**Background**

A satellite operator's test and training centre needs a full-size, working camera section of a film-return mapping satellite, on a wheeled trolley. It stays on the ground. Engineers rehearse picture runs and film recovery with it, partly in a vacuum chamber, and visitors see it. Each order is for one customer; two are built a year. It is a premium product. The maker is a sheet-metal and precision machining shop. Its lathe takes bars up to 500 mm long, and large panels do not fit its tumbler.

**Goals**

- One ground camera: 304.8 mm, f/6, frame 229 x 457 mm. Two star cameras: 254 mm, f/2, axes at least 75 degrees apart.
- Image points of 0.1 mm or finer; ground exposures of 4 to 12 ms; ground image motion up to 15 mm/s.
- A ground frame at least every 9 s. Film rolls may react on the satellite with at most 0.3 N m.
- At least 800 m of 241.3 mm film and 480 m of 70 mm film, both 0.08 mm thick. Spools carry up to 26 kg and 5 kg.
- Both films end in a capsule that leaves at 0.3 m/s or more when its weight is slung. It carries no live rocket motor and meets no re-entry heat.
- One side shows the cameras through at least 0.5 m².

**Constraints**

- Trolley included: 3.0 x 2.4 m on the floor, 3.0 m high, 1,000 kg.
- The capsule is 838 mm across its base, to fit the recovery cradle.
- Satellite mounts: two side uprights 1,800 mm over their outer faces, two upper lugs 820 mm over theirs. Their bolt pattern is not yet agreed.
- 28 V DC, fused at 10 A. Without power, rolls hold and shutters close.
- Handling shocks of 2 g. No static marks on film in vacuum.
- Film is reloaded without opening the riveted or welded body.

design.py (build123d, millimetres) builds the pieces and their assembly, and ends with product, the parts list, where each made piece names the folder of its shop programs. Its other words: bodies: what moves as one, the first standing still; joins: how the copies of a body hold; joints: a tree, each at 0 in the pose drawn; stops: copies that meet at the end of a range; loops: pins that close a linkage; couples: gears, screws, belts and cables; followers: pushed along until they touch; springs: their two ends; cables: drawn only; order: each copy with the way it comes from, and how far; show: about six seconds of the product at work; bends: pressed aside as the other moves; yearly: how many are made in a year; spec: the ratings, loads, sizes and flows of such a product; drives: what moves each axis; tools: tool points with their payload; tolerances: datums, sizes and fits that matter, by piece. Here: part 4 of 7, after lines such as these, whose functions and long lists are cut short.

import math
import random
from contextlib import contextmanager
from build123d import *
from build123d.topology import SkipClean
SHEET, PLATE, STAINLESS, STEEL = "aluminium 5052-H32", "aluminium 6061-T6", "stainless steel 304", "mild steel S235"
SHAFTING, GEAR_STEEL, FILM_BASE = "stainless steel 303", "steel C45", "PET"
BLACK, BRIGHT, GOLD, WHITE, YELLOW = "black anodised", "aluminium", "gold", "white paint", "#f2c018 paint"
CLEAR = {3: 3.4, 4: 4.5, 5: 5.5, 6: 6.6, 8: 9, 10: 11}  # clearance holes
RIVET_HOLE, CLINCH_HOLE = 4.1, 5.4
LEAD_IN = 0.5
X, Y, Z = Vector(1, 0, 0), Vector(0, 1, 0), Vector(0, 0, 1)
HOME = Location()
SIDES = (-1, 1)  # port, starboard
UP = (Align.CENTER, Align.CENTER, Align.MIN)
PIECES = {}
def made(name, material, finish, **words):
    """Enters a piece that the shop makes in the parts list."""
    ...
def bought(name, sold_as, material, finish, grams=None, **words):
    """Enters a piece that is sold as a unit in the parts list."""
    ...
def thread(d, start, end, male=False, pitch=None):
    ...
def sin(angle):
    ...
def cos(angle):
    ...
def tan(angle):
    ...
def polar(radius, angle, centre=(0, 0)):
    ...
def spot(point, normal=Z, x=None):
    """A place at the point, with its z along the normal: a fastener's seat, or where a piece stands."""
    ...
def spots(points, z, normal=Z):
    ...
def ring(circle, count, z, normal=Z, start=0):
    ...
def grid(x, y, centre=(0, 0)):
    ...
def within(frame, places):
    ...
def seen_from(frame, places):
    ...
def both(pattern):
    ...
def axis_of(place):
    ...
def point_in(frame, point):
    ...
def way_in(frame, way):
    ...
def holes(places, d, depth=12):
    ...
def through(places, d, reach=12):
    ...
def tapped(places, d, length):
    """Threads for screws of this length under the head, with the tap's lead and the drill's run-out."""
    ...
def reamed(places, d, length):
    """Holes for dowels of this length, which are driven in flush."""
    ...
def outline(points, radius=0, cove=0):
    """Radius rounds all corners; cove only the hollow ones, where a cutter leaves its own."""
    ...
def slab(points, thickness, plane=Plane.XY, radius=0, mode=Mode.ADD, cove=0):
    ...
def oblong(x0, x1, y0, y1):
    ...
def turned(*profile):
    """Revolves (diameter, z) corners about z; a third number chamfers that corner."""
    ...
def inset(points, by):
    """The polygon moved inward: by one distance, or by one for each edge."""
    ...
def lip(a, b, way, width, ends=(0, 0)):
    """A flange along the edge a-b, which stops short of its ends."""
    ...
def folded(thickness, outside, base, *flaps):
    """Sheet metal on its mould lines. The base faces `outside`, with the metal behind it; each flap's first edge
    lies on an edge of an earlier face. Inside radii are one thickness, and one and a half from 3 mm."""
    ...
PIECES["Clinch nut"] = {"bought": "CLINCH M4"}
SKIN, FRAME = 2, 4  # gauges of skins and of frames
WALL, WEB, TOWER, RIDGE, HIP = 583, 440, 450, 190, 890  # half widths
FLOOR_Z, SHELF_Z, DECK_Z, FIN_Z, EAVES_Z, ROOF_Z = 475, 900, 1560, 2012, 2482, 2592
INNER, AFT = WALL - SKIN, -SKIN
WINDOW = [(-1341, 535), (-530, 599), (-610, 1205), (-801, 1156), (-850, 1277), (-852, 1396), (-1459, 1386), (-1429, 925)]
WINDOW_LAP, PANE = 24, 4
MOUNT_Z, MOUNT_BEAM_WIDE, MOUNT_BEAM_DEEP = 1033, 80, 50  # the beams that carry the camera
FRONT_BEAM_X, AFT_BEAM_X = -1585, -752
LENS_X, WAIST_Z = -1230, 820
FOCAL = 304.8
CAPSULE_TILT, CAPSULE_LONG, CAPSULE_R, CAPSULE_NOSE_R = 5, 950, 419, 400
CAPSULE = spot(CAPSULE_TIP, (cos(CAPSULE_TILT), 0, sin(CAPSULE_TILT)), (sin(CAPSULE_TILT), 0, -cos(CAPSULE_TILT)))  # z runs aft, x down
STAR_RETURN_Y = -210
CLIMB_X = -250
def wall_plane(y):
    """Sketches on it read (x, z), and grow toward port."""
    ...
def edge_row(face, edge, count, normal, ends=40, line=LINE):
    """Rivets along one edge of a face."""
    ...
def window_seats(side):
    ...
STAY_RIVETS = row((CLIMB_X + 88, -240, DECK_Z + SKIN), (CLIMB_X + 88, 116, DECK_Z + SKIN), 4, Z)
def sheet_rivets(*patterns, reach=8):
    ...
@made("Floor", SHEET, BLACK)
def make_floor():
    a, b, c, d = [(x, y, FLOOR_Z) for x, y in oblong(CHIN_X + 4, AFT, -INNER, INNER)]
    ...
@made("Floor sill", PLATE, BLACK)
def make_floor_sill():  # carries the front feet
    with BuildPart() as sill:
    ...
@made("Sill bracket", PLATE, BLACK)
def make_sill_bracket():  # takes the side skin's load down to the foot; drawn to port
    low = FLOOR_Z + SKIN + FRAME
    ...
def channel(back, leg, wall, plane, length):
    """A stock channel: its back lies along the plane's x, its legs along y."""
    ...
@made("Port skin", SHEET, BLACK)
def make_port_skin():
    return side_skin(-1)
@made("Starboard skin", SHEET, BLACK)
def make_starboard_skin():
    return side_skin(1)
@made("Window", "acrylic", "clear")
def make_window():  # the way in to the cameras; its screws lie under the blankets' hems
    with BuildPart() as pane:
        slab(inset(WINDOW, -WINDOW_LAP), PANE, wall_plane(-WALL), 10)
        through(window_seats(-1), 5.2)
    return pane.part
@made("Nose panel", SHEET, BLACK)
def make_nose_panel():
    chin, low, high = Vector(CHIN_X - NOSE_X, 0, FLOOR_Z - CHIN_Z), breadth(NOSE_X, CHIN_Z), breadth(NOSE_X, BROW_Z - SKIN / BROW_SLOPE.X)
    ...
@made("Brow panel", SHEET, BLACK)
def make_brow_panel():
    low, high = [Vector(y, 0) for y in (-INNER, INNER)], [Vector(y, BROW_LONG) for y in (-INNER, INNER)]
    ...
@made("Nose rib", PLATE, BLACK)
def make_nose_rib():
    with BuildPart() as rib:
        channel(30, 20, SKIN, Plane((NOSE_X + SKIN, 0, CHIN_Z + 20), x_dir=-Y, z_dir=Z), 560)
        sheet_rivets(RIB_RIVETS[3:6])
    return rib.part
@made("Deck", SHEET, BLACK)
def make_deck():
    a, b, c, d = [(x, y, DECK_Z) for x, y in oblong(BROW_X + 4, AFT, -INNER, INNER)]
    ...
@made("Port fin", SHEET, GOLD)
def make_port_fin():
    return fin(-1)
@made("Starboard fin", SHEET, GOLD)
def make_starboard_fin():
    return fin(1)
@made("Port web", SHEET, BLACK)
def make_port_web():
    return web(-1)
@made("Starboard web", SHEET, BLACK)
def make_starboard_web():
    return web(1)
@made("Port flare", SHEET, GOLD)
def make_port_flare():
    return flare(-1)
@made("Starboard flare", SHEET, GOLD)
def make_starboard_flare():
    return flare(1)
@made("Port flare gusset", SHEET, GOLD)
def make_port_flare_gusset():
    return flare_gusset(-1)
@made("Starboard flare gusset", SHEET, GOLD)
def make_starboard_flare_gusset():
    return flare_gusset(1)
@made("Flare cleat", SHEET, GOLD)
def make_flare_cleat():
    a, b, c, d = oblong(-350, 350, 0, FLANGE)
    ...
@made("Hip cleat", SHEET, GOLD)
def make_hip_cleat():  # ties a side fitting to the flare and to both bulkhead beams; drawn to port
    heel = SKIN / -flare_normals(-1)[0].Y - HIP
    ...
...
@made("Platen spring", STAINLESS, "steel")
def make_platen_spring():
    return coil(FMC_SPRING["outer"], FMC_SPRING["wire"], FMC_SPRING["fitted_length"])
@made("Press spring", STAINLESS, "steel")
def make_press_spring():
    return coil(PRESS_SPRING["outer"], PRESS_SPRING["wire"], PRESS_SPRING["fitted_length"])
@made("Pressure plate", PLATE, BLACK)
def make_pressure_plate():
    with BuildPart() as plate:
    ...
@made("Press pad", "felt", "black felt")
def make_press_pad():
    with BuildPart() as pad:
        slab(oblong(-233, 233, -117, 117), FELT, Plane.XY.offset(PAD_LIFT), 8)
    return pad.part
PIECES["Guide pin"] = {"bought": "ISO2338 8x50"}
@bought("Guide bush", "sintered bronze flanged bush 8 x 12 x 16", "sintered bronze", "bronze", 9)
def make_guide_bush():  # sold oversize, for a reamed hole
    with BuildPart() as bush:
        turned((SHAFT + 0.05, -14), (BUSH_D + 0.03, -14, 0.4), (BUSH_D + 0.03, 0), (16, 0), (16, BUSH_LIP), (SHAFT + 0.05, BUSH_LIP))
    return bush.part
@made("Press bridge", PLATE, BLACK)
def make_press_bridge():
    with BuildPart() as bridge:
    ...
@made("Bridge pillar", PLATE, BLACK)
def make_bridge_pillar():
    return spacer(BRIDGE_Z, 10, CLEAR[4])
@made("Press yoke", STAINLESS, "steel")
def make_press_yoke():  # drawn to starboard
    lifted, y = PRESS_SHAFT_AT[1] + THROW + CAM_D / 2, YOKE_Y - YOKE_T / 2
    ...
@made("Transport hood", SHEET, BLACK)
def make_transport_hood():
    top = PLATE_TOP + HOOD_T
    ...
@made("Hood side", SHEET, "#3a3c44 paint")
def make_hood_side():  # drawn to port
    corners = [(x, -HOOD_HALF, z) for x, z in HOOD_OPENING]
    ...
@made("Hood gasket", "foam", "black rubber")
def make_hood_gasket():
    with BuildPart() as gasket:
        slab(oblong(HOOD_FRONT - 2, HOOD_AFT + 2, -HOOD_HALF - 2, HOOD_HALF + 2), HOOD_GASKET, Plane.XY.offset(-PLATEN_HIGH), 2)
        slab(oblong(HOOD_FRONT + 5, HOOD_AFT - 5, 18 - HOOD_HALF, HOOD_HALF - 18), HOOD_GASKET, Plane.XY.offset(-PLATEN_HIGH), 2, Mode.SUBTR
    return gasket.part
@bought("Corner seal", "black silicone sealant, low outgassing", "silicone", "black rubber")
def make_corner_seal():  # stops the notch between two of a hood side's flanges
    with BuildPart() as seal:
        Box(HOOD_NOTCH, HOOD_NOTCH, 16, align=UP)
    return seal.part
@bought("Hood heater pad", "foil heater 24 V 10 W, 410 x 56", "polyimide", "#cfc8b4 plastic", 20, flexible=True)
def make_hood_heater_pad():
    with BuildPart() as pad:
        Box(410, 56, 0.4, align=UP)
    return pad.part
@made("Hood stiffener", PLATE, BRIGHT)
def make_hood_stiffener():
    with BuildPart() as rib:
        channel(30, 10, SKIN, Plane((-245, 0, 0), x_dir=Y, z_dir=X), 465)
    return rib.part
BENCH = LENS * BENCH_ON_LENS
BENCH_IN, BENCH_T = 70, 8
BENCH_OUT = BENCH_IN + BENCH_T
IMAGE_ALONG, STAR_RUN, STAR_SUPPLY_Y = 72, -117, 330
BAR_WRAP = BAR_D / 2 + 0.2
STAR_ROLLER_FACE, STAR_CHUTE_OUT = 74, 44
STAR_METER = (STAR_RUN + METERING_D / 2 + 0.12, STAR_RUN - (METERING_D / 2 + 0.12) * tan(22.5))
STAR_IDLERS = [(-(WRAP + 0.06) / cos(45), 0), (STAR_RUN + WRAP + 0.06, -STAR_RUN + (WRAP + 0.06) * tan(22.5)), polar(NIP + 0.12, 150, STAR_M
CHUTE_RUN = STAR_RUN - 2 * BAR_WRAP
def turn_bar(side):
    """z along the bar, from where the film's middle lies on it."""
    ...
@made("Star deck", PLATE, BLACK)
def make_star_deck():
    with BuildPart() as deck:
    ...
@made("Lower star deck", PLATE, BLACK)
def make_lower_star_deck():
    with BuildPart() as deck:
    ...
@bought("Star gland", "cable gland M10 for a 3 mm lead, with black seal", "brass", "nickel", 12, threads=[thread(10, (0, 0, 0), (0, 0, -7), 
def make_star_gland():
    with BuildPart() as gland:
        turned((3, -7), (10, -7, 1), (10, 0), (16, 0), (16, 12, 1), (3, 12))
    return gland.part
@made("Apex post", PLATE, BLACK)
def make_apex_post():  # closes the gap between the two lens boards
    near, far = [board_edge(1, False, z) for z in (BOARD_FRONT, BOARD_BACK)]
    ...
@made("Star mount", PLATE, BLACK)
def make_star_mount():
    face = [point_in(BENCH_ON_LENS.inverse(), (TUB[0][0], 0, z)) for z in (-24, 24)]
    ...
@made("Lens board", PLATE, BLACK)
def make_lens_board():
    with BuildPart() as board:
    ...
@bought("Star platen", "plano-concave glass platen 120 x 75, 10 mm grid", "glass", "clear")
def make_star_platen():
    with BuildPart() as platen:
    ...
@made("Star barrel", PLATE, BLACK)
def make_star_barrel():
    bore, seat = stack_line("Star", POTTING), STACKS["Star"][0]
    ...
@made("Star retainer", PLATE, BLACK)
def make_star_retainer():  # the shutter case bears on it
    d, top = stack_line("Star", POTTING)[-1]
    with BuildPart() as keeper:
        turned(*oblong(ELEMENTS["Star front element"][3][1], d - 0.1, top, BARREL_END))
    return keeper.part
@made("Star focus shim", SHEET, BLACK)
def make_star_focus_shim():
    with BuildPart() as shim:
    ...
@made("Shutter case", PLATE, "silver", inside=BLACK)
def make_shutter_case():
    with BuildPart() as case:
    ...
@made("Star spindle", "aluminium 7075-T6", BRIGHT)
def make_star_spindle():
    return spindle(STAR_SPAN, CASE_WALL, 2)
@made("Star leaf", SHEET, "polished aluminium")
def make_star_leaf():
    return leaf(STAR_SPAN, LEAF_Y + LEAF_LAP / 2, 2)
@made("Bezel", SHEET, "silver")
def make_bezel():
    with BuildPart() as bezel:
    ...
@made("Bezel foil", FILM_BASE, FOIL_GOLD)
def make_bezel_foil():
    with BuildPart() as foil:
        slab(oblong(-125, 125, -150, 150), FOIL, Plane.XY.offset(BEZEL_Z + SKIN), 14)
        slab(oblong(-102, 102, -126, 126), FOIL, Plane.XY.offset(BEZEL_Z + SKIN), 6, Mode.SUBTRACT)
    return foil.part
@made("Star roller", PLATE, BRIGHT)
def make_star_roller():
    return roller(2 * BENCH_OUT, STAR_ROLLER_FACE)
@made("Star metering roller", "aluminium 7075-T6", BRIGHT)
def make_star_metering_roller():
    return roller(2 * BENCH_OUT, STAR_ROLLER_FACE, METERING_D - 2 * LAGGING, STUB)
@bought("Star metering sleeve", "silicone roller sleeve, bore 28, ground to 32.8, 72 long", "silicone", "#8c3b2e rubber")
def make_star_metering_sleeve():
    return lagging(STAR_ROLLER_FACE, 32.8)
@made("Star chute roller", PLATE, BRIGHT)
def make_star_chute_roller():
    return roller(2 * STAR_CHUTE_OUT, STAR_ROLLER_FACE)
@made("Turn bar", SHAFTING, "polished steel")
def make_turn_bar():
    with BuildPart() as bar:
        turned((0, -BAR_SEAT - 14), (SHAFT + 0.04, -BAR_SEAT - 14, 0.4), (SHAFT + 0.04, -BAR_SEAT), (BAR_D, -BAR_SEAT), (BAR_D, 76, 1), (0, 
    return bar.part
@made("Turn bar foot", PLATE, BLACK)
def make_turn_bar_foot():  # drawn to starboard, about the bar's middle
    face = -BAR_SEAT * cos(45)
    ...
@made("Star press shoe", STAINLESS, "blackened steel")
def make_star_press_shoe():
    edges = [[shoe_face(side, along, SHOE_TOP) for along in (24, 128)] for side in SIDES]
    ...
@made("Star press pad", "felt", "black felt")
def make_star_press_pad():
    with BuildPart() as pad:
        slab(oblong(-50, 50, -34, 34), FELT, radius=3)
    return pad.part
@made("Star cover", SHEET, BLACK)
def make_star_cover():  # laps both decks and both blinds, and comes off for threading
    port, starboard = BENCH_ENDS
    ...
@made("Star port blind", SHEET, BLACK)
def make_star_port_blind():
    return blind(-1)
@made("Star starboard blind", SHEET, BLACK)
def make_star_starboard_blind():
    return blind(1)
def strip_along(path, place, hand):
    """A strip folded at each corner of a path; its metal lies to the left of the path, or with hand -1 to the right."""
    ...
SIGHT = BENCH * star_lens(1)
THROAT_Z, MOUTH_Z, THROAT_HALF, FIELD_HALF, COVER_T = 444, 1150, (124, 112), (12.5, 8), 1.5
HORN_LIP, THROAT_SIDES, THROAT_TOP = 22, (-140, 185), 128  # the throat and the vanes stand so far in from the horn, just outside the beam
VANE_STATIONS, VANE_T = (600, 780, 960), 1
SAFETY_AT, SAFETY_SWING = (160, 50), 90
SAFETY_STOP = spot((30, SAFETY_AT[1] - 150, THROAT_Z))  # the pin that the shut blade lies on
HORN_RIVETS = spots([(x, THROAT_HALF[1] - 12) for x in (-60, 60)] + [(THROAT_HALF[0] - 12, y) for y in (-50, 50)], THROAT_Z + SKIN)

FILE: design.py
def horn_corner(i, j, z, more=0):
    return Vector(*[way * (half + more + (z - THROAT_Z) * tan(angle)) for way, half, angle in zip((i, j), THROAT_HALF, FIELD_HALF)], z)


def horn_section(z):
    corner = horn_corner(1, 1, z)
    return oblong(-corner.X, corner.X, -corner.Y, corner.Y)


def meeting(frame, a, b, plane):
    a, b = point_in(frame, a), point_in(frame, b)
    return Vector(Axis(a, b - a).intersect(plane))


THROAT_FOOT = [meeting(SIGHT, (x, 0, THROAT_Z - FRAME), (x, 1, THROAT_Z - FRAME), Plane.XY.offset(FLOOR_Z + SKIN)) for x in THROAT_SIDES]
THROAT_TOE = lip(*THROAT_FOOT, (1, 1, 0), 40)
THROAT_RIVETS = [seat * Pos(Z=SKIN) for seat in edge_row(THROAT_TOE, 0, 3, -Z, 30, 24)]


@made("Baffle throat", SHEET, BLACK)
def make_baffle_throat():
    foot = [point_in(SIGHT.inverse(), p) for p in THROAT_TOE]
    with BuildPart() as throat:
        add(folded(FRAME, -Z, [foot[0], foot[1], *[(x, THROAT_TOP, THROAT_Z - FRAME) for x in THROAT_SIDES[::-1]]], foot))
        slab(inset(horn_section(THROAT_Z), HORN_LIP), FRAME, Plane.XY.offset(THROAT_Z - FRAME), 12, Mode.SUBTRACT)
        sheet_rivets(HORN_RIVETS, within(Rot(Z=180), HORN_RIVETS), seen_from(SIGHT, THROAT_RIVETS))
        motor_holes([Pos(*SAFETY_AT, THROAT_Z)])
        reamed([SAFETY_STOP], 4, 30)
    return throat.part


@made("Baffle half", SHEET, GOLD, inside=BLACK)
def make_baffle_half():
    near, far = [{(i, j): horn_corner(i, j, z) for i, j in grid(1, 1)} for z in (THROAT_Z, MOUTH_Z)]
    short = lambda a, b: a + (b - a).normalized() * 2.2  # each free edge stops at the other half's wall
    top = [near[1, 1], far[1, 1], short(far[-1, 1], far[1, 1]), short(near[-1, 1], near[1, 1])]
    side = [near[1, 1], far[1, 1], far[1, -1], near[1, -1]]
    with BuildPart() as half:
        add(folded(SKIN, Y, top, side, lip(top[0], top[3], -Y, HORN_LIP, (24, 24)), lip(side[0], side[3], -X, HORN_LIP, (24, 24))))
        holes(HORN_RIVETS, RIVET_HOLE)
    return half.part


for _letter in "ABC":
    made(f"Baffle vane {_letter}", SHEET, BLACK)


def make_baffle_vane(k):
    z = VANE_STATIONS[k]
    with BuildPart() as vane:
        slab(inset(horn_section(z), [SKIN / cos(angle) for angle in FIELD_HALF[::-1]] * 2), VANE_T, Plane.XY.offset(z), 3)
        slab(inset(horn_section(z), HORN_LIP), VANE_T, Plane.XY.offset(z), 12, Mode.SUBTRACT)
    return vane.part


@made("Baffle panel", SHEET, GOLD)
def make_baffle_panel():
    wall = lambda y: [meeting(SIGHT, horn_corner(i, j, THROAT_Z, 4), horn_corner(i, j, MOUTH_Z, 4), wall_plane(y)) for i, j in ((-1, -1), (1, -1), (1, 1), (-1, 1))]
    with BuildPart() as panel:
        slab(inset(WINDOW, -WINDOW_LAP), SKIN, wall_plane(INNER), 10)
        slab([(p.X, p.Z) for p in wall(INNER - 1)], SKIN, wall_plane(INNER), 3, Mode.SUBTRACT)
        sheet_rivets(window_seats(1))
    return panel.part


@made("Safety blade", SHEET, BLACK)
def make_safety_blade():
    with BuildPart() as blade:
        slab([(-16, -16), (16, -16), (48, 50), (48, 270), (-148, 270), (-148, 50), (-40, 50)], BLADE_T, Plane.XY.offset(-BLADE_T), 8)
        blade_holes()
    return blade.part


@bought("Sun sensor", "photocell in a bonded base 20 x 20", "aluminium", BLACK, 12)
def make_sun_sensor():
    with BuildPart() as cell:
        Box(20, 20, 4, align=UP)
        Cylinder(6, 12, align=UP)
    return cell.part


# ================================================================ THERMAL DOORS (z = 0 on the floor, under the lens)
DOORS = Pos(LENS_X, 0, FLOOR_Z + SKIN)
PORT_LONG, PORT_WIDE, DOOR_Y, DOOR_Z, DOOR_SWING = 556, 372, 172, 28, 100  # the port passes the whole beam to the frame's ends
TRAY_HALF, TRAY_WIDE, TRAY_HIGH = 294, 228, 50
DOOR_SPAN = 2 * (TRAY_HALF - FRAME)
DOOR_FRAME_RIVETS = within(DOORS, spots([(x, side * 202) for x in (-250, 0, 250) for side in SIDES], FRAME))


def door_place(side):
    return spot((TRAY_HALF - FRAME, side * DOOR_Y, DOOR_Z), -X, Z)


@made("Door frame", SHEET, BLACK)
def make_door_frame():
    corners = [(x, y, 0) for x, y in oblong(-TRAY_HALF, TRAY_HALF, -TRAY_WIDE, TRAY_WIDE)]
    with BuildPart() as frame:
        add(folded(FRAME, -Z, corners, *[lip(corners[k - 1], corners[k], Z, TRAY_HIGH, (12, 12)) for k in range(4)]))
        slab(oblong(-PORT_LONG / 2 + 8, PORT_LONG / 2 - 8, -PORT_WIDE / 2, PORT_WIDE / 2), FRAME, radius=4, mode=Mode.SUBTRACT)
        sheet_rivets(seen_from(DOORS, DOOR_FRAME_RIVETS))
        motor_holes([door_place(side) for side in SIDES], FRAME)
        through([door_place(side) * Pos(Z=DOOR_SPAN) for side in SIDES], BEARING_SEAT, FRAME)
    return frame.part


@made("Door spindle", "aluminium 7075-T6", BRIGHT)
def make_door_spindle():  # longer than the lathe's bed, so its journal is a piece of its own
    with BuildPart() as bar:
        turned(*oblong(0, SPINDLE_D, 1, DOOR_SPAN - 2))
        holes([spot((0, 0, 1), -Z), spot((0, 0, DOOR_SPAN - 2))], SHAFT, SPINDLE_BORE)
        leaf_seat(DOOR_SPAN, 4)
    return bar.part


@made("Door journal", SHAFTING, "steel")
def make_door_journal():
    root, shoulder = DOOR_SPAN - 2, DOOR_SPAN + FRAME - BEARING_IN
    with BuildPart() as pin:
        turned((0, root - 14), (SHAFT + 0.03, root - 14, LEAD_IN), (SHAFT + 0.03, root), (NECK_D, root), (NECK_D, shoulder), (SHAFT, shoulder), (SHAFT, shoulder + 5, 0.4), (0, shoulder + 5))
    return pin.part


@made("Thermal door", SHEET, "polished aluminium")
def make_thermal_door():
    return leaf(DOOR_SPAN, DOOR_Y - 0.5, 4, 23)


CORE_TUBE, CORE_BORE, SPOOL_CIRCLE, SPOOL_FLANGE_T, DISC_T, SPIGOT = 130, 132, 142, 3, 6, 9
CHUTE_HALF, END_T, CASSETTE_GAP, FOOT_REACH, FOOT_PITCH = 26, 12, 17, 65, 45
FILMS = {  # core length, radius of the full roll, film width
    "Terrain": (246, SUPPLY_ROLL_R, TERRAIN_FILM),
    "Star": (74, STAR_ROLL_R, STAR_FILM),
}
WOUND_R = 80
FEEDS = {"Terrain": "Supply chute", "Star": "Star feed chute"}
CHUTE_FOOT = [point_in(BENCH, (CHUTE_RUN, 0, z)) for z in (BENCH_OUT, BENCH_OUT + 40)]
STAR_SUPPLY_AT = (CHUTE_FOOT[1].X + STAR_ROLL_R + 0.06, DECK_Z - SKIN - FRAME - STAR_ROLL_R - FOOT_REACH)
CASSETTES = {"Terrain": across(SUPPLY_AT, 0), "Star": across(STAR_SUPPLY_AT, STAR_SUPPLY_Y, -1, 90)}
SPOOL_MOTOR_AT = polar(centres(SPOOL_GEAR, PINION), -45)
MOTOR_PILLARS = [polar(74, 20), polar(74, -110), polar(104, -45)]
MOTOR_RISE, MOTOR_PLATE_T = 2 * (GEAR_GAP + HUB_LONG) + FACE, 8
BRAKE_D, BRAKE_LONG = 76, 37
BRAKE_SEATS = ring(66, 3, BRAKE_LONG, Z, 135)
TURN_OVER = Location((0, 0, 0), (1, -1, 0), 180)


def spool_seats(z, normal=Z):
    """A long driver passes between two heads to the drive cap's set screw."""
    return ring(SPOOL_CIRCLE, 4, z, normal, 45)


def cassette_ties(film):
    return [polar(FILMS[film][1] + CHUTE_HALF + 9, angle) for angle in (70, -45, 200)]


def exit_roller(film):
    """Just under the film's line from a full roll: as the roll shrinks, the film stays on that line through the mouth."""
    roll = FILMS[film][1]
    return Pos(22 - roll - CHUTE_HALF, roll + 0.06 - WRAP)


def cassette_feet(film, z):
    reach = FILMS[film][1] + FOOT_REACH
    return [spot((x, -reach - SKIN - FRAME, z), -Y) for x in (-FOOT_PITCH, FOOT_PITCH)], [spot((reach + SKIN + FRAME, y, z), X) for y in (-FOOT_PITCH, FOOT_PITCH)]


def cassette_screws(film, foot):
    return [CASSETTES[film] * seat for side in SIDES for seat in cassette_feet(film, side * (FILMS[film][0] / 2 + CASSETTE_GAP + END_T / 2))[foot]]


SUPPLY_SCREWS, STAR_CASSETTE_SCREWS = cassette_screws("Terrain", 0), cassette_screws("Star", 1)
BEARERS = {"Shelf": (SUPPLY_AT[0], SHELF_Z, WEB - 12), "Deck": (STAR_SUPPLY_AT[0], DECK_Z, WALL - 35)}  # station, the panel's top, half length


def bearer_rivets(panel):
    x, z, half = BEARERS[panel]
    return spots([(x + way * FOOT_PITCH, y) for way in SIDES for y in (15 - half, half - 15)], z)


def bearer(panel, screws):
    """A channel under a panel, which takes a cassette's weight to the panel's flanges."""
    x, z, half = BEARERS[panel]
    with BuildPart() as beam:
        channel(140, 30, FRAME, Plane((x, -half, z - SKIN), x_dir=X, z_dir=Y), 2 * half)
        sheet_rivets(bearer_rivets(panel))
        through(screws, CLEAR[6])
    return beam.part


@made("Shelf bearer", PLATE, BLACK)
def make_shelf_bearer():
    return bearer("Shelf", SUPPLY_SCREWS)


@made("Deck bearer", PLATE, BLACK)
def make_deck_bearer():
    return bearer("Deck", STAR_CASSETTE_SCREWS)


def core(film):
    half = FILMS[film][0] / 2
    with BuildPart() as tube:
        end = lambda way: [(CORE_TUBE, way * (half - SPIGOT)), (CORE_BORE, way * (half - SPIGOT)), (CORE_BORE, way * half, LEAD_IN), (CORE_D, way * half, LEAD_IN)]
        turned(*end(-1), *end(1)[::-1])
        tapped(spool_seats(half) + spool_seats(-half, -Z), 5, 11)
    return tube.part


def spool_flange(film):
    radius = FILMS[film][1] + 12
    with BuildPart() as flange:
        Cylinder(radius, SPOOL_FLANGE_T, align=UP)
        through([HOME], CORE_BORE + 0.3)
        through(spool_seats(0), CLEAR[5])
        through(ring(radius + CORE_D / 2, 8, 0), round((radius - CORE_D / 2) / 2))
    return flange.part


def film_roll(film, radius):
    with BuildPart() as roll:
        turned(*oblong(CORE_D, 2 * radius, -FILMS[film][2] / 2, FILMS[film][2] / 2))
    return roll.part


def end_plate(film, lid):
    """z = 0 is its inner face. The lid carries the brake; the other end, which lies turned over, the motor."""
    drum, reach = FILMS[film][1] + CHUTE_HALF, FILMS[film][1] + FOOT_REACH
    lying = Pos(Z=-FILMS[film][0] / 2 - CASSETTE_GAP) * (HOME if lid else TURN_OVER)
    corner = point_in(lying, (-drum - COVER_T, drum + 8))
    with BuildPart() as plate:
        with BuildSketch():
            Circle(drum + 20)
            add(outline(oblong(corner.X, 0, 0, corner.Y), 4))
            add(outline(oblong(-60, 60, -reach, 0), 4))
            add(outline(oblong(0, reach, -60, 60), 4))
        extrude(amount=END_T)
        with BuildSketch(Plane.XY.offset(END_T)) as pockets:
            Circle(drum - 6)
            Circle(116, mode=Mode.SUBTRACT)
            for angle in (0, 45, 90, 135):
                Rectangle(2 * drum, 10, rotation=angle, mode=Mode.SUBTRACT)
            fillet(pockets.vertices(), 8)
        extrude(amount=3 - END_T, mode=Mode.SUBTRACT)
        holes([spot((0, 0, 0), -Z)], SEATS["Trunnion bearing"], BEARINGS["Trunnion bearing"][3])
        through([HOME], 25, END_T)
        through(spots(cassette_ties(film), 0), CLEAR[5], END_T)
        through([lying * exit_roller(film)], BEARING_SEAT, reach)
        if lid:
            through(BRAKE_SEATS, 4, 2 * BRAKE_LONG)
        else:
            through(spots(MOTOR_PILLARS, 0), 5, END_T)
        tapped(within(lying, seen_from(CASSETTES[film], mouth_screws(FEEDS[film], 0))), 4, 12)
        tapped([seat for foot in cassette_feet(film, END_T / 2) for seat in foot], 6, 16)
    return plate.part


def drum(film):
    length, roll, _ = FILMS[film]
    radius = roll + CHUTE_HALF
    with BuildLine() as line:
        Line((-radius, roll - 8), (-radius, 0))
        CenterArc((0, 0), radius, 180, 270)
        Line((0, radius), (-radius - COVER_T, radius))
        offset(amount=COVER_T, side=Side.RIGHT)
    with BuildPart() as shell:
        extrude(Face(line.wire()), amount=length / 2 + CASSETTE_GAP, both=True)
    return shell.part


def take_up_spindle(film):
    """z = 0 at the core's end next to the cheek; the winder lies inside."""
    end, collar = FILMS[film][0] + 1, COLLAR_Z + COLLAR_LONG
    root = [(100, -13, LEAD_IN), (64, -13), (64, -DISC_OUT), (60, -DISC_OUT), (60, COLLAR_Z), (COLLAR_BORE - 0.05, COLLAR_Z), (COLLAR_BORE - 0.05, collar, LEAD_IN), (54, collar)]
    with BuildPart() as tube:
        turned((40, -ROOT_GAP, LEAD_IN), (100, -ROOT_GAP, LEAD_IN), *root, (54, end - 7), (50, end - 7), (50, end, LEAD_IN), (MOTOR_PILOT + 0.5, end), (MOTOR_PILOT + 0.5, end - 4), (40, end - 4))
        through(SPINDLE_SEATS, 5, CHEEK_T + 8)
        through(within(Pos(Z=end), MOTOR_SEATS), CLEAR[3], 4)
        holes(COLLAR_DOWELS, 3, 14)
    return tube.part


ROOT_GAP, RATCHET_T, RATCHET_R, RATCHET_TEETH, PAWL_STROKE = 19, 3, 92, 24, 5
SPINDLE_SEATS = ring(84, 4, -ROOT_GAP - CHEEK_T, -Z, 45)
COLLAR_D, COLLAR_BORE, COLLAR_Z, COLLAR_LONG = 65, 59, 1, 14
COLLAR_DOWELS = [spot((*polar(COLLAR_D / 2, angle), COLLAR_Z + 9), polar(1, angle)) for angle in (60, 180, 300)]
ROOTS = {"Terrain": FILMS["Terrain"][0] / 2, "Star": STAR_RETURN_Y - FILMS["Star"][0] / 2}
TAKE_UPS = {film: spot((0, y, TAKE_UP_Z), Y * -math.copysign(1, y), Z) for film, y in ROOTS.items()}  # x aft, z from the cheek inward
YOKE_SIDES = (ROOTS["Star"] - ROOT_GAP, ROOTS["Terrain"] + ROOT_GAP)
YOKE_MID, YOKE_SPAN = sum(YOKE_SIDES) / 2, YOKE_SIDES[1] - YOKE_SIDES[0]
CHEEK_SCREWS = spots([(x, YOKE_MID + side * (YOKE_SPAN + CHEEK_T) / 2) for x in (-110, 0, 110) for side in SIDES], CAPSULE_LONG - 5)
ENTRY_ROLLERS = [(ENTRY_X - WRAP, TAKE_UP_Z + way * ENTRY_SPREAD) for way in SIDES]
YOKE_TIES = [(-205, TAKE_UP_Z), (150, 800)]
PAWL_X = RATCHET_R + 1
PAWL_SEATS = spots([(PAWL_X + 12 + dx, 0) for dx in (6, 26)], -ROOT_GAP - CHEEK_T, -Z)


for _film in FILMS:
    made(f"{_film} core", PLATE, BLACK)
    made(f"{_film} flange", SHEET, BRIGHT)
    made(f"{_film} end plate", PLATE, "dark grey anodised aluminium")
    made(f"{_film} lid", PLATE, "dark grey anodised aluminium")
    made(f"{_film} exit roller", PLATE, BRIGHT)
    made(f"{_film} drum", SHEET, "dark grey anodised aluminium")
    made(f"{_film} cassette tie", PLATE, BRIGHT)
    made(f"{_film} take-up spindle", "aluminium 7075-T6", BRIGHT, folder=f"{_film.lower()}_take_up_spindle")
for _film, _sold, _grams, _runs in (("Terrain", "aerial film 9.5 inch, 1006 m", 26000, ("feed film", "return film")), ("Star", "aerial film 70 mm, 610 m", 5000, ("film",))):
    bought(f"{_film} roll", _sold + ", the supply roll", FILM_BASE, "#3b2f2a plastic", round(0.96 * _grams), prop=True)
    bought(f"{_film} wound film", _sold + ", the exposed turns", FILM_BASE, "#3b2f2a plastic", prop=True)
    for _run in _runs:
        bought(f"{_film} {_run}", f"{_sold}, the threaded {_run}", FILM_BASE, "#6b4a2f plastic", flexible=True, prop=True)


def make_terrain_core():
    return core("Terrain")


def make_star_core():
    return core("Star")


def make_terrain_flange():
    return spool_flange("Terrain")


def make_star_flange():
    return spool_flange("Star")


def make_terrain_end_plate():
    return end_plate("Terrain", False)


def make_star_end_plate():
    return end_plate("Star", False)


def make_terrain_lid():
    return end_plate("Terrain", True)


def make_star_lid():
    return end_plate("Star", True)


def make_terrain_exit_roller():
    return roller(FILMS["Terrain"][0] + 2 * (CASSETTE_GAP + END_T), ROLLER_FACE)


def make_star_exit_roller():
    return roller(FILMS["Star"][0] + 2 * (CASSETTE_GAP + END_T), STAR_ROLLER_FACE)


def make_terrain_drum():
    return drum("Terrain")


def make_star_drum():
    return drum("Star")


def make_terrain_cassette_tie():
    return post(FILMS["Terrain"][0] + 2 * CASSETTE_GAP)


def make_star_cassette_tie():
    return post(FILMS["Star"][0] + 2 * CASSETTE_GAP)


def make_terrain_take_up_spindle():
    return take_up_spindle("Terrain")


def make_star_take_up_spindle():
    return take_up_spindle("Star")


def make_terrain_roll():
    return film_roll("Terrain", SUPPLY_ROLL_R)


def make_star_roll():
    return film_roll("Star", STAR_ROLL_R)


def make_terrain_wound_film():
    return film_roll("Terrain", WOUND_R)


def make_star_wound_film():
    return film_roll("Star", WOUND_R)


SPOOL_DISC = [(CORE_BORE - 0.06, SPOOL_FLANGE_T - SPIGOT, LEAD_IN), (CORE_BORE - 0.06, SPOOL_FLANGE_T), (CORE_D, SPOOL_FLANGE_T), (CORE_D, SPOOL_FLANGE_T + DISC_T, LEAD_IN)]
DISC_OUT, TRUNNION_STUB, CAP_FLOOR = SPOOL_FLANGE_T + DISC_T, 19, 5


@made("Trunnion", "aluminium 7075-T6", BRIGHT)
def make_trunnion():
    """z = 0 at the core's end."""
    seat, end = CASSETTE_GAP + 7, CASSETTE_GAP + END_T + TRUNNION_STUB
    with BuildPart() as trunnion:
        turned((0, 2), (120, 2), (120, SPOOL_FLANGE_T - SPIGOT), *SPOOL_DISC, (23, DISC_OUT), (23, CASSETTE_GAP), (20, CASSETTE_GAP), (20, seat, LEAD_IN), (SHAFT - SHAFT_PLAY, seat), (SHAFT - SHAFT_PLAY, end, 0.4), (0, end))
        flat(CASSETTE_GAP + END_T, end)
        through(spool_seats(DISC_OUT), CLEAR[5], DISC_T)
    return trunnion.part


@made("Hub ring", PLATE, BRIGHT)
def make_hub_ring():
    with BuildPart() as hub:
        turned((72, SPOOL_FLANGE_T - SPIGOT), *SPOOL_DISC, (SEATS["Root bearing"], DISC_OUT, LEAD_IN), (SEATS["Root bearing"], -COLLAR_Z), (72, -COLLAR_Z))
        through(spool_seats(DISC_OUT), CLEAR[5], DISC_T)
    return hub.part


@made("Spindle collar", SHAFTING, "steel")
def make_spindle_collar():  # holds the root bearing's inner ring to the spindle's shoulder, as the ratchet holds its outer ring in the hub
    with BuildPart() as collar:
        turned((COLLAR_BORE, COLLAR_Z, 0.3), (COLLAR_D, COLLAR_Z), (COLLAR_D, COLLAR_Z + COLLAR_LONG, 0.3), (COLLAR_BORE, COLLAR_Z + COLLAR_LONG))
        reamed(COLLAR_DOWELS, 3, 10)
    return collar.part


@made("Drive cap", PLATE, BRIGHT)
def make_drive_cap():
    with BuildPart() as cap:
        turned((0, CAP_FLOOR), (59, CAP_FLOOR), (59, 1), (SEATS["Cap bearing"], 1), (SEATS["Cap bearing"], SPOOL_FLANGE_T - SPIGOT, LEAD_IN), *SPOOL_DISC, (HUB_D, DISC_OUT), (HUB_D, DISC_OUT + 8, 0.4), (0, DISC_OUT + 8))
        hub_bore(20, DISC_OUT + 4.5, True)
        through(spool_seats(DISC_OUT), CLEAR[5], DISC_T)
    return cap.part


@made("Ratchet", STAINLESS, "steel")
def make_ratchet():  # its ramps pass the pawl as the spool winds; its square faces stop it unwinding
    step = 360 / RATCHET_TEETH
    with BuildPart() as wheel:
        slab([polar(r, -step * k - a) for k in range(RATCHET_TEETH) for r, a in ((RATCHET_R - 6, -3), (RATCHET_R - 6, 3), (RATCHET_R, step - 4), (RATCHET_R, step - 3))], RATCHET_T)
        through([HOME], 72)
        through(spool_seats(0), CLEAR[5])
    return wheel.part


PAWL = "pull solenoid 24 V, 5 W, frame 32 x 16 x 14, stroke 5, its plunger sprung outward"
PAWL_Z = -DISC_OUT - RATCHET_T / 2
PLATEN_LOCK = spot((LOCK_X, PLATE_IN, 1), -Y, Z) * Pos(-PAWL_X, 0, ROOT_GAP)  # a third pawl bolts the parked platen whenever the power is off


@bought("Pawl solenoid", PAWL, "steel", "zinc steel", 38, threads=[thread(3, (s.position.X, 0, -ROOT_GAP), (s.position.X, 0, 4.5 - ROOT_GAP)) for s in PAWL_SEATS])
def make_pawl_solenoid():
    with BuildPart() as frame:
        slab(oblong(PAWL_X + 12, PAWL_X + 44, -8, 8), 14, Plane.XY.offset(-ROOT_GAP))
        holes([spot((PAWL_X + 12, 0, PAWL_Z), -X)], 6.1, 26)
        holes(PAWL_SEATS, 3, CHEEK_T + 4.5)
    return frame.part


@bought("Pawl", PAWL, "steel", "steel", 8)
def make_pawl():
    with BuildPart() as plunger:
        with Locations(spot((PAWL_X, 0, PAWL_Z), X)):
            Cylinder(3, 38, align=UP)
    return plunger.part


@made("Yoke cheek", PLATE, BRIGHT)
def make_yoke_cheek():  # drawn to starboard
    edge = [(-130, BASE_Z), (-55, 760), (-55, 570), (-220, 530), (-220, 470), (-55, 430), (195, 402), (232, 402), (232, 598), (90, 598), (55, 640), (55, 720), (170, 785), (170, 815), (130, BASE_Z)]
    hub, y = TAKE_UPS["Terrain"], YOKE_SIDES[1]
    with BuildPart() as cheek:
        slab(edge, CHEEK_T, wall_plane(y + CHEEK_T), 5)
        through([hub * Pos(Z=-ROOT_GAP)], 44)
        through(within(hub, SPINDLE_SEATS) + [across(p, y) for p in YOKE_TIES], CLEAR[5])
        through(within(hub, PAWL_SEATS), CLEAR[3])
        through([across(p, y) for p in ENTRY_ROLLERS], BEARING_SEAT)
        tapped([seat for seat in CHEEK_SCREWS if seat.position.Y > 0], 5, 16)
    return cheek.part


@made("Yoke tie", PLATE, BRIGHT)
def make_yoke_tie():
    return post(YOKE_SPAN)


@made("Entry roller", PLATE, BRIGHT)
def make_entry_roller():
    return roller(YOKE_SPAN + 2 * CHEEK_T, YOKE_SPAN - 4)


@made("Motor plate", PLATE, BRIGHT)
def make_motor_plate():
    with BuildPart() as plate:
        slab([polar(88, 27), polar(22, -45), polar(88, -117), polar(116, -54), polar(116, -36)], MOTOR_PLATE_T, radius=6)
        through(spots(MOTOR_PILLARS, 0), CLEAR[5])
        motor_holes([Pos(*SPOOL_MOTOR_AT)])
    return plate.part


@made("Motor pillar", PLATE, BRIGHT)
def make_motor_pillar():
    return spacer(MOTOR_RISE, 12, CLEAR[5])


BRAKE = "spring-applied brake 4 N m, 24 V, D bore 8, 76 x 37, flange"


@bought("Brake", BRAKE, STEEL, "zinc steel", 720)
def make_brake():
    with BuildPart() as body:
        turned((15, 0), (BRAKE_D, 0), (BRAKE_D, BRAKE_LONG, 0.8), (15, BRAKE_LONG), (15, 11), (58, 11), (58, 5), (15, 5))
        holes(BRAKE_SEATS, CLEAR[4], BRAKE_LONG)
    return body.part


@bought("Brake rotor", BRAKE, "steel hub, aluminium disc with linings", "black steel", 45)
def make_brake_rotor():
    with BuildPart() as rotor:
        turned((0, 2), (14, 2), (14, 5.05), (56, 5.05), (56, 10.95), (14, 10.95), (14, 18), (0, 18))
        extrude(d_section(), amount=20, mode=Mode.SUBTRACT)
    return rotor.part


# ================================================================ CHUTES AND FILMS
def in_side_view(frame, x, z):
    p = point_in(frame, (x, 0, z))
    return (p.X, p.Z)


CHUTE_END = in_side_view(CAPSULE, ENTRY_X, CAPSULE_LONG + CUTTER_T)
CLIMB_TOP = (CLIMB_X, CHUTE_END[1] + (CLIMB_X - CHUTE_END[0]) * tan(CAPSULE_TILT))
RISER = [(p.X, p.Z) for p in CHUTE_FOOT]
STAR_RUN_Z, STAR_SPLIT_X = 1482, -900
HOOD_X, FILM_OUT_Z = LENS_X + HOOD_AFT, WAIST_Z + FOCAL + RETURN_Z
CHUTES = {  # the film's line through it, its middle, half its width
    "Supply chute": ([(SUPPLY_AT[0] - SUPPLY_ROLL_R - CHUTE_HALF - COVER_T, WAIST_Z + FOCAL + ENTRY_Z), (HOOD_X, WAIST_Z + FOCAL + ENTRY_Z)], 0, CHEEK_OUT),
    "Return chute": ([(HOOD_X, FILM_OUT_Z), (CLIMB_X, FILM_OUT_Z), CLIMB_TOP, CHUTE_END], 0, CHEEK_OUT),
    "Star feed chute": ([(RISER[1][0], STAR_SUPPLY_AT[1] - STAR_ROLL_R - CHUTE_HALF - COVER_T), *RISER[::-1]], STAR_SUPPLY_Y, STAR_CHUTE_OUT),
    "Star riser chute": ([*RISER, (RISER[1][0], STAR_RUN_Z), (STAR_SPLIT_X, STAR_RUN_Z)], STAR_RETURN_Y, STAR_CHUTE_OUT),
    "Star return chute": ([(STAR_SPLIT_X, STAR_RUN_Z), (CLIMB_X, STAR_RUN_Z), CLIMB_TOP, CHUTE_END], STAR_RETURN_Y, STAR_CHUTE_OUT),
}


def beside(path, by):
    """The line that runs so far to the left of a path."""
    points = [Vector(p) for p in path]
    lefts = [Z.cross(b - a).normalized() for a, b in zip(points, points[1:])]
    moved = [p + (a + b) * (by / (1 + a.dot(b))) for p, a, b in zip(points, lefts[:1] + lefts, lefts + lefts[-1:])]
    return [(p.X, p.Y) for p in moved]


def corner_rollers(path):
    """A roller inside each corner, and which way the film turns there."""
    turns = [1 if (Vector(b) - Vector(a)).cross(Vector(c) - Vector(b)).Z > 0 else -1 for a, b, c in zip(path, path[1:], path[2:])]
    return [(beside(path, turn * WRAP)[k + 1], turn) for k, turn in enumerate(turns)]


MOUTH_T, MOUTH_SPIGOT, MOUTH_SLIP, MOUTH_PLAY = 5, 14, 1, 0.05  # each end of a chute is bonded over a spigot, and stands clear of its flange
SEAL_T, SEAL_GAP = 3, 2
MOUTH_SEATS = {CHEEK_OUT: spots(grid(9, 146), MOUTH_T), STAR_CHUTE_OUT: spots([(-16, 60), (16, -60)], MOUTH_T)}  # on the middles of a cassette's end plates
CHUTE_HANGER_SCREWS = spots([(STAR_SPLIT_X, STAR_RETURN_Y + side * 25) for side in SIDES], DECK_Z)
STAYED = ("Return chute", "Star return chute")


def mouth(name, end):
    """z runs into a chute from its start (0) or its end (1), y across the film."""
    path, middle, _ = CHUTES[name]
    a, b = [Vector(x, middle, z) for x, z in (path[::-1] if end else path)[:2]]
    return spot(a, b - a, Y.cross(b - a))


def mouth_screws(name, end):
    return within(mouth(name, end), MOUTH_SEATS[CHUTES[name][2]])


HOOD_MOUTH_SCREWS = mouth_screws("Supply chute", 1) + mouth_screws("Return chute", 0)


def stay_screws(name):
    _, middle, half = CHUTES[name]
    return [spot((CLIMB_X + CHUTE_HALF + SKIN, middle + side * (half - 24), DECK_Z + 20), X) for side in SIDES]


def chute_line(name):
    """What is left of its path between the fittings at its ends."""
    ends = [in_side_view(mouth(name, end), 0, MOUTH_T + MOUTH_SLIP + SEAL_GAP * (end and name in STAYED)) for end in (0, 1)]
    return [ends[0], *CHUTES[name][0][1:-1], ends[1]]

def chute_cheek(name):
    path = chute_line(name)
    with BuildPart() as cheek:
        slab(beside(path, CHUTE_HALF) + beside(path, -CHUTE_HALF)[::-1], CHUTE_CHEEK, wall_plane(CHUTE_CHEEK / 2))
        for at, _ in corner_rollers(path):
            through([across(at, 0)], BEARING_SEAT)
    return cheek.part


def chute_wall(name, hand):
    _, middle, half = CHUTES[name]
    with BuildPart() as wall:
        add(strip_along(beside(chute_line(name), hand * CHUTE_HALF), lambda p, way: (p[0], way * (half - CHUTE_CHEEK), p[1]), -hand))
        if hand < 0 and name in STAYED:
            holes(seen_from(Pos(Y=middle), stay_screws(name)), CLINCH_HOLE)
    return wall.part


def film_way(half, low, high):
    slab(oblong(-8, 8, 6 - half, half - 6), high - low, Plane.XY.offset(low), 5.5, Mode.SUBTRACT)


def chute_fitting(half, flange, seats=(), double=False):
    """A flange with a spigot that fits inside a chute; a double one joins two chutes."""
    x, y, reach = CHUTE_HALF - COVER_T - MOUTH_PLAY, half - CHUTE_CHEEK - MOUTH_PLAY, MOUTH_T + MOUTH_SPIGOT
    with BuildPart() as fitting:
        slab(flange, MOUTH_T * (1 + double), Plane.XY.offset(-MOUTH_T * double), 2)
        slab(oblong(-x, x, -y, y), reach * (1 + double), Plane.XY.offset(-reach * double))
        film_way(half, -reach, reach)
        if double:
            tapped(seats, 4, 12)
        elif seats:
            holes(seats, CLEAR[4])
    return fitting.part


def chute_seal(half):
    with BuildPart() as seal:
        slab(oblong(-CHUTE_HALF, CHUTE_HALF, -half, half), SEAL_T, Plane.XY.offset(-SEAL_T), 2)
        film_way(half, -SEAL_T, 0)
    return seal.part


@made("Chute flange", PLATE, BLACK)
def make_chute_flange():
    return chute_fitting(CHEEK_OUT, oblong(-30, 30, -152, 152), MOUTH_SEATS[CHEEK_OUT])


@made("Star chute flange", PLATE, BLACK)
def make_star_chute_flange():
    return chute_fitting(STAR_CHUTE_OUT, oblong(-30, 30, -66, 66), MOUTH_SEATS[STAR_CHUTE_OUT])


@made("Chute hanger", PLATE, BLACK)
def make_chute_hanger():
    flange = oblong(-CHUTE_HALF, DECK_Z - SKIN - STAR_RUN_Z, -STAR_CHUTE_OUT, STAR_CHUTE_OUT)
    return chute_fitting(STAR_CHUTE_OUT, flange, seen_from(mouth("Star riser chute", 1), CHUTE_HANGER_SCREWS), True)


@made("Chute end", PLATE, BLACK)
def make_chute_end():
    return chute_fitting(CHEEK_OUT, oblong(-CHUTE_HALF, CHUTE_HALF, -CHEEK_OUT, CHEEK_OUT))


@made("Star chute end", PLATE, BLACK)
def make_star_chute_end():
    return chute_fitting(STAR_CHUTE_OUT, oblong(-CHUTE_HALF, CHUTE_HALF, -STAR_CHUTE_OUT, STAR_CHUTE_OUT))


@made("Chute seal", "foam", "black rubber")
def make_chute_seal():  # only presses on the cutter, so that the capsule can leave
    return chute_seal(CHEEK_OUT)


@made("Star chute seal", "foam", "black rubber")
def make_star_chute_seal():
    return chute_seal(STAR_CHUTE_OUT)


@made("Chute stay", SHEET, BLACK)
def make_chute_stay():  # ties both return chutes to the deck
    a, b, c, d = [(x, y, DECK_Z) for x, y in oblong(CLIMB_X + CHUTE_HALF, CLIMB_X + 104, STAR_RETURN_Y - STAR_CHUTE_OUT, CHEEK_OUT)]
    with BuildPart() as stay:
        add(folded(SKIN, -Z, [a, b, c, d], lip(d, a, Z, 32)))
        sheet_rivets(STAY_RIVETS)
        holes([seat for name in STAYED for seat in stay_screws(name)], CLEAR[4])
    return stay.part


def wrapped(start, rollers, radii):
    """The points where a film leaves its start, then meets and leaves each roller, in one flat list that ends where it meets the last."""
    wheels = [(Vector(at), radius * turn) for (at, turn), radius in zip(rollers, radii)]
    touches = []
    for (a, ra), (b, rb) in zip([start] + wheels, wheels):
        slope = math.degrees(math.atan2((b - a).Y, (b - a).X) - math.asin((rb - ra) / (b - a).length))
        right = Vector(sin(slope), -cos(slope))
        touches += [a + right * ra, b + right * rb]
    return touches


def film_edge(start, rollers, radii, by):
    """One face of a film that is threaded round rollers."""
    grown = [radius + by * turn for (_, turn), radius in zip(rollers, radii)]
    touches = wrapped((start[0], start[1] + by), rollers, grown)
    edges = [Edge.make_line(a, b) for a, b in zip(touches[::2], touches[1::2])]
    for k, (arrive, leave) in enumerate(zip(touches[1::2], touches[2::2])):
        if (leave - arrive).length > 1e-6:
            edges.append(Edge.make_tangent_arc(arrive, arrive - touches[2 * k], leave))
    return edges, touches[0], touches[-1]


def film_web(start, rollers, radii, width):
    (one, a, b), (other, c, d) = [film_edge(start, rollers, radii, way * FILM_T / 2) for way in SIDES]
    return Solid.extrude(wall_plane(width / 2) * Face(Wire([*one, *other, Edge.make_line(a, c), Edge.make_line(b, d)])), -Y * width)


def take_up_rollers(way):
    return [(in_side_view(CAPSULE, *ENTRY_ROLLERS[way > 0]), -1), (in_side_view(CAPSULE, 0, TAKE_UP_Z), way)]


MOVING_RUN = (2, 9)  # the rollers between which the shuttle and the press move the film
FEED_END = ((200, SHUTTLE_AT[1]), 1)  # beyond the shuttle's reach
METERING_WRAP = METERING_D / 2 + 0.06


def threaded(rollers):
    return [(in_side_view(PLATEN, *at), turn) for at, turn in rollers], [METERING_WRAP if at in (METER_IN, METER_OUT) else WRAP for at, _ in rollers]


def make_terrain_feed_film():
    with BuildPart() as film:
        add(film_web((Vector(SUPPLY_AT), SUPPLY_ROLL_R + 0.06), *threaded([*THREADING[: MOVING_RUN[0]], FEED_END]), TERRAIN_FILM))
    return film.part


def make_terrain_return_film():
    ((start, turn), *rollers), radii = threaded(THREADING[MOVING_RUN[1] :])
    rollers += corner_rollers(CHUTES["Return chute"][0]) + take_up_rollers(-1)
    with BuildPart() as film:
        add(film_web((Vector(start), turn * WRAP), rollers, radii[1:] + [WRAP] * 3 + [WOUND_R + 0.06], TERRAIN_FILM))
    return film.part


def star_stations():
    """The star film's cross lines, from roll to roll, each as (middle, half of the line, normal)."""
    def planar(start, rollers, radii, lift, crosswise):
        touches, found = wrapped(start, rollers, radii), []
        for k in range(len(rollers)):
            along = (touches[2 * k + 1] - touches[2 * k]).normalized()
            found += [(touches[2 * k], along), (touches[2 * k + 1], along)]
            if 2 * k + 2 < len(touches):
                centre = Vector(rollers[k][0])
                sweep = rollers[k][1] * (touches[2 * k + 1] - centre).get_angle(touches[2 * k + 2] - centre)
                steps = math.ceil(abs(sweep) / 9)
                found += [(centre + (touches[2 * k + 1] - centre).rotate(Axis.Z, sweep * j / steps), along.rotate(Axis.Z, sweep * j / steps)) for j in range(1, steps)]
        return [(lift(p), crosswise * (STAR_FILM / 2), crosswise.cross(lift(p + along) - lift(p))) for p, along in found]

    def round_bar(side):
        place, found = BENCH * turn_bar(side), []
        for j in range(17):
            angle = 180 * j / 16
            out = way_in(place, (side * cos(angle), -sin(angle), 0))
            found.append((place.position + out * BAR_WRAP + axis_of(place) * BAR_WRAP * math.radians(angle), axis_of(place) * (STAR_FILM / 2 / cos(45)), out * side))
        return found[:: -side]

    in_plane = lambda y: lambda p: Vector(p.X, y, p.Y)
    bar_top = in_side_view(BENCH, CHUTE_RUN, BENCH_IN)
    down = planar((Vector(STAR_SUPPLY_AT), STAR_ROLL_R + 0.06), corner_rollers(CHUTES["Star feed chute"][0]) + [(bar_top, 1)], [WRAP, 0], in_plane(STAR_SUPPLY_Y), -Y)
    turns = [(STAR_IDLERS[1], 1), (STAR_IDLERS[0], -1), (STAR_METER, 1), ((STAR_RUN, -140), 1)]
    over = planar((Vector(STAR_RUN, 240), 0), turns, [WRAP + 0.06, WRAP + 0.06, METERING_D / 2 + 0.12, 0], lambda p: point_in(BENCH, p), -axis_of(BENCH))
    turns = corner_rollers(CHUTES["Star riser chute"][0]) + corner_rollers(CHUTES["Star return chute"][0]) + take_up_rollers(1)
    up = planar((Vector(bar_top), 0), turns, [WRAP] * 5 + [WOUND_R + 0.06], in_plane(STAR_RETURN_Y), -Y)
    return down[:-1] + round_bar(1) + over[1:-1] + round_bar(-1) + up[1:]


def make_star_film():
    sections, last = [], None
    for middle, half, normal in star_stations():
        if last:
            half, normal = half * math.copysign(1, half.dot(last[0])), normal * math.copysign(1, normal.dot(last[1]))
        last = half, normal
        sections.append(Wire.make_polygon([middle + half * i + normal * (j * FILM_T / 2) for i, j in ((-1, -1), (1, -1), (1, 1), (-1, 1))]))
    with BuildPart() as film:
        add(Solid.make_loft(sections, ruled=True), clean=False)
    return film.part


@made("Supply chute cheek", PLATE, BLACK)
def make_supply_chute_cheek():
    return chute_cheek("Supply chute")


@made("Supply chute wall", SHEET, BLACK)
def make_supply_chute_wall():
    return chute_wall("Supply chute", 1)


@made("Return chute cheek", PLATE, BLACK)
def make_return_chute_cheek():
    return chute_cheek("Return chute")


@made("Return chute left wall", SHEET, BLACK)
def make_return_chute_left_wall():
    return chute_wall("Return chute", 1)


@made("Return chute right wall", SHEET, BLACK)
def make_return_chute_right_wall():
    return chute_wall("Return chute", -1)


@made("Star feed chute cheek", PLATE, BLACK)
def make_star_feed_chute_cheek():
    return chute_cheek("Star feed chute")


@made("Star feed chute left wall", SHEET, BLACK)
def make_star_feed_chute_left_wall():
    return chute_wall("Star feed chute", 1)


@made("Star feed chute right wall", SHEET, BLACK)
def make_star_feed_chute_right_wall():
    return chute_wall("Star feed chute", -1)


@made("Star riser chute cheek", PLATE, BLACK)
def make_star_riser_chute_cheek():
    return chute_cheek("Star riser chute")


@made("Star riser chute left wall", SHEET, BLACK)
def make_star_riser_chute_left_wall():
    return chute_wall("Star riser chute", 1)


@made("Star riser chute right wall", SHEET, BLACK)
def make_star_riser_chute_right_wall():
    return chute_wall("Star riser chute", -1)


@made("Star return chute cheek", PLATE, BLACK)
def make_star_return_chute_cheek():
    return chute_cheek("Star return chute")


@made("Star return chute left wall", SHEET, BLACK)
def make_star_return_chute_left_wall():
    return chute_wall("Star return chute", 1)


@made("Star return chute right wall", SHEET, BLACK)
def make_star_return_chute_right_wall():
    return chute_wall("Star return chute", -1)


# ================================================================ ELECTRONICS AND GAS SUPPLY
BOARD_LONG, BOARD_WIDE, BOARD_T, STANDOFF = 110, 90, 1.6, 10
BOARD_HOLES = grid(BOARD_LONG / 2 - 5, BOARD_WIDE / 2 - 5)
ELECTRONICS = Pos(-480, -200, FLOOR_Z)  # on a hatch, with which it drops out through the floor
BOX_HALF, BOX_WIDE, BOX_LOW, BOX_HIGH, BOX_LIP = 262, 140, 130, 235, 22
BOARDS_AT = [(x, y) for y in (-66, 66) for x in (-186, -62, 62, 186)]  # seven servo boards, then the control board
ELECTRONICS_RIVETS = within(ELECTRONICS, spots(grid(220, 124), SKIN))
HATCH_WAY, HATCH_LAP = oblong(-BOX_HALF - 10, BOX_HALF + 10, -BOX_WIDE - 12, BOX_WIDE + 12), 22
HATCH_SCREWS = spots([(x, side * (BOX_WIDE + 12 + HATCH_LAP / 2)) for x in (-260, 0, 260) for side in SIDES], -SKIN, -Z)
BOX_WAYS = [spot((side * BOX_HALF, 0, 80), X * side) for side in SIDES]
POWER = spot((AFT_BEAM_X - MOUNT_BEAM_WIDE / 2, 0, 890), -X, -Y)  # y up, z forward
POWER_HALF, POWER_HIGH, POWER_DEEP = 90, 72, 62
POWER_BOX_RIVETS = within(POWER, spots([(x, 112) for x in (-50, 50)], SKIN))
POWER_WAYS = [spot((side * POWER_HALF, 0, 36), X * side) for side in SIDES]
SHELF_WAYS = [(-130, 250)]
GAS = Pos(-120, -60, SHELF_Z)
MANIFOLD_HALF, MANIFOLD_WIDE, MANIFOLD_HIGH, GALLERY_Z, SPHERE_D, SPHERES_AT = 90, 32, 30, 14, 130, ((0, -67), (0, 67))
GALLERY_ENDS = [spot((0, side * MANIFOLD_HALF, GALLERY_Z), Y * side) for side in SIDES]  # burst disc, gauge
CROSS_GALLERY_ENDS = [spot((way * MANIFOLD_WIDE, 0, GALLERY_Z), X * way, Z) for way in SIDES]  # regulator, fill valve
REGULATOR_LONG = 50
GAS_VALVE = CROSS_GALLERY_ENDS[0] * Pos(Z=REGULATOR_LONG)
GAS_TRAY_SCREWS = within(GAS, spots(grid(22, 78), -SKIN, -Z))

PIECES["Standoff"] = {"bought": "STANDOFF M3x12"}


def make_standoff():
    with BuildPart() as standoff:
        turned(*oblong(3, 4.2, 0, STANDOFF + SKIN))
    return standoff.part


def board():
    with BuildPart() as card:
        slab(oblong(-BOARD_LONG / 2, BOARD_LONG / 2, -BOARD_WIDE / 2, BOARD_WIDE / 2), BOARD_T)
        through(spots(BOARD_HOLES, 0), 3.2)
    return card.part


@made("Servo board", "FR4", "green")
def make_servo_board():
    return board()


@made("Control board", "FR4", "green")
def make_control_board():
    return board()


@made("Power board", "FR4", "green")
def make_power_board():
    return board()


def box_screws(side):
    return [spot((x, side * (BOX_WIDE + SKIN), 13), Y * side) for x in (-200, 200)]


@made("Electronics chassis", SHEET, BLACK)
def make_electronics_chassis():
    a, b, c, d = [(x, y, 0) for x, y in oblong(-BOX_HALF, BOX_HALF, -BOX_WIDE, BOX_WIDE)]
    with BuildPart() as chassis:
        add(folded(SKIN, -Z, [a, b, c, d], lip(a, b, Z, BOX_LIP, (6, 6)), lip(b, c, Z, BOX_HIGH - 1, (4, 4)), lip(c, d, Z, BOX_LIP, (6, 6)), lip(d, a, Z, BOX_LOW - 0.5, (4, 4))))
        through([Pos(x, y) * seat for x, y in BOARDS_AT for seat in spots(BOARD_HOLES, 0)], 4.2)
        sheet_rivets(seen_from(ELECTRONICS, ELECTRONICS_RIVETS))
        through(both(box_screws), CLINCH_HOLE)
        through(BOX_WAYS, GROMMET_HOLE)
    return chassis.part


@made("Electronics hatch", SHEET, BLACK)
def make_electronics_hatch():
    with BuildPart() as hatch:
        slab(inset(HATCH_WAY, -HATCH_LAP), SKIN, Plane.XY.offset(-SKIN), 10)
        sheet_rivets(seen_from(ELECTRONICS, ELECTRONICS_RIVETS))
        through(HATCH_SCREWS, CLEAR[4])
    return hatch.part


@made("Electronics cover", SHEET, BLACK)
def make_electronics_cover():
    y = BOX_WIDE + SKIN
    edge = lambda side: [(-BOX_HALF, side * y, BOX_LOW + 2.1), (BOX_HALF, side * y, BOX_HIGH + 2.1)]
    sides = [[*edge(side), (BOX_HALF, side * y, 1), (-BOX_HALF, side * y, 1)] for side in SIDES]
    with BuildPart() as cover:
        add(folded(SKIN, Z, edge(-1) + edge(1)[::-1], *sides))
        through(both(box_screws), CLEAR[4])
    return cover.part


def power_screws(side):
    return [spot((x, side * (POWER_HIGH + SKIN), 44), Y * side) for x in (-POWER_HALF + 14, POWER_HALF - 14)]


@made("Power chassis", SHEET, BLACK)
def make_power_chassis():
    a, b, c, d = [(x, y, 0) for x, y in oblong(-POWER_HALF, POWER_HALF, -POWER_HIGH, 128)]
    ends = [lip(b, c, Z, POWER_DEEP, (0, 128 - POWER_HIGH)), lip(d, a, Z, POWER_DEEP, (128 - POWER_HIGH, 0))]
    ears = [lip(end[k], end[k + 1 - 4 * (k == 3)], -X * end[0].X, 24, (20, 4) if k == 1 else (4, 20)) for end in ends for k in (1, 3)]
    with BuildPart() as chassis:
        add(folded(SKIN, -Z, [a, b, c, d], *ends, *ears))
        through(spots(BOARD_HOLES, 0), 4.2)
        sheet_rivets(seen_from(POWER, POWER_BOX_RIVETS))
        through(both(power_screws), CLINCH_HOLE)
        through(POWER_WAYS, GROMMET_HOLE)
    return chassis.part


@made("Power cover", SHEET, BLACK)
def make_power_cover():
    a, b, c, d = [(x, y, POWER_DEEP + SKIN + 0.5) for x, y in oblong(-POWER_HALF, POWER_HALF, -POWER_HIGH - SKIN, POWER_HIGH + SKIN)]
    with BuildPart() as cover:
        add(folded(SKIN, Z, [a, b, c, d], lip(a, b, -Z, POWER_DEEP), lip(c, d, -Z, POWER_DEEP)))
        through(both(power_screws), CLEAR[4])
    return cover.part


GROMMET_HOLE = 40


def grommet(wall):
    with BuildPart() as ring:
        turned((34, -wall - 2), (44, -wall - 2), (44, -wall), (GROMMET_HOLE, -wall), (GROMMET_HOLE, 0), (44, 0), (44, 2), (34, 2))
    return ring.part


@bought("Grommet", "rubber grommet for a 40 hole in 2 mm sheet, bore 34", "rubber", "black rubber", 5)
def make_grommet():
    return grommet(SKIN)


@bought("Deck grommet", "rubber grommet for a 40 hole in 12 mm plate, bore 34", "rubber", "black rubber", 9)
def make_deck_grommet():
    return grommet(DECK_T)


POST_HIGH, GAS_LINE_D = 58, 12
FLOOR_POSTS = [(-1040, -300), (-1440, -300), (-1560, 100)]
WEB_POSTS = (-560, -700)


@bought("Harness post", "bonded cable stand-off 58 high, with its tie", "PA6", "black plastic", 8)
def make_harness_post():
    with BuildPart() as saddle:
        turned((0, 0), (32, 0), (32, 2, 1), (8, 2), (8, POST_HIGH - 6), (20, POST_HIGH - 6), (20, POST_HIGH), (0, POST_HIGH))
        with Locations((0, 0, POST_HIGH - 3)):
            Box(5, 22, 2, mode=Mode.SUBTRACT)
    return saddle.part
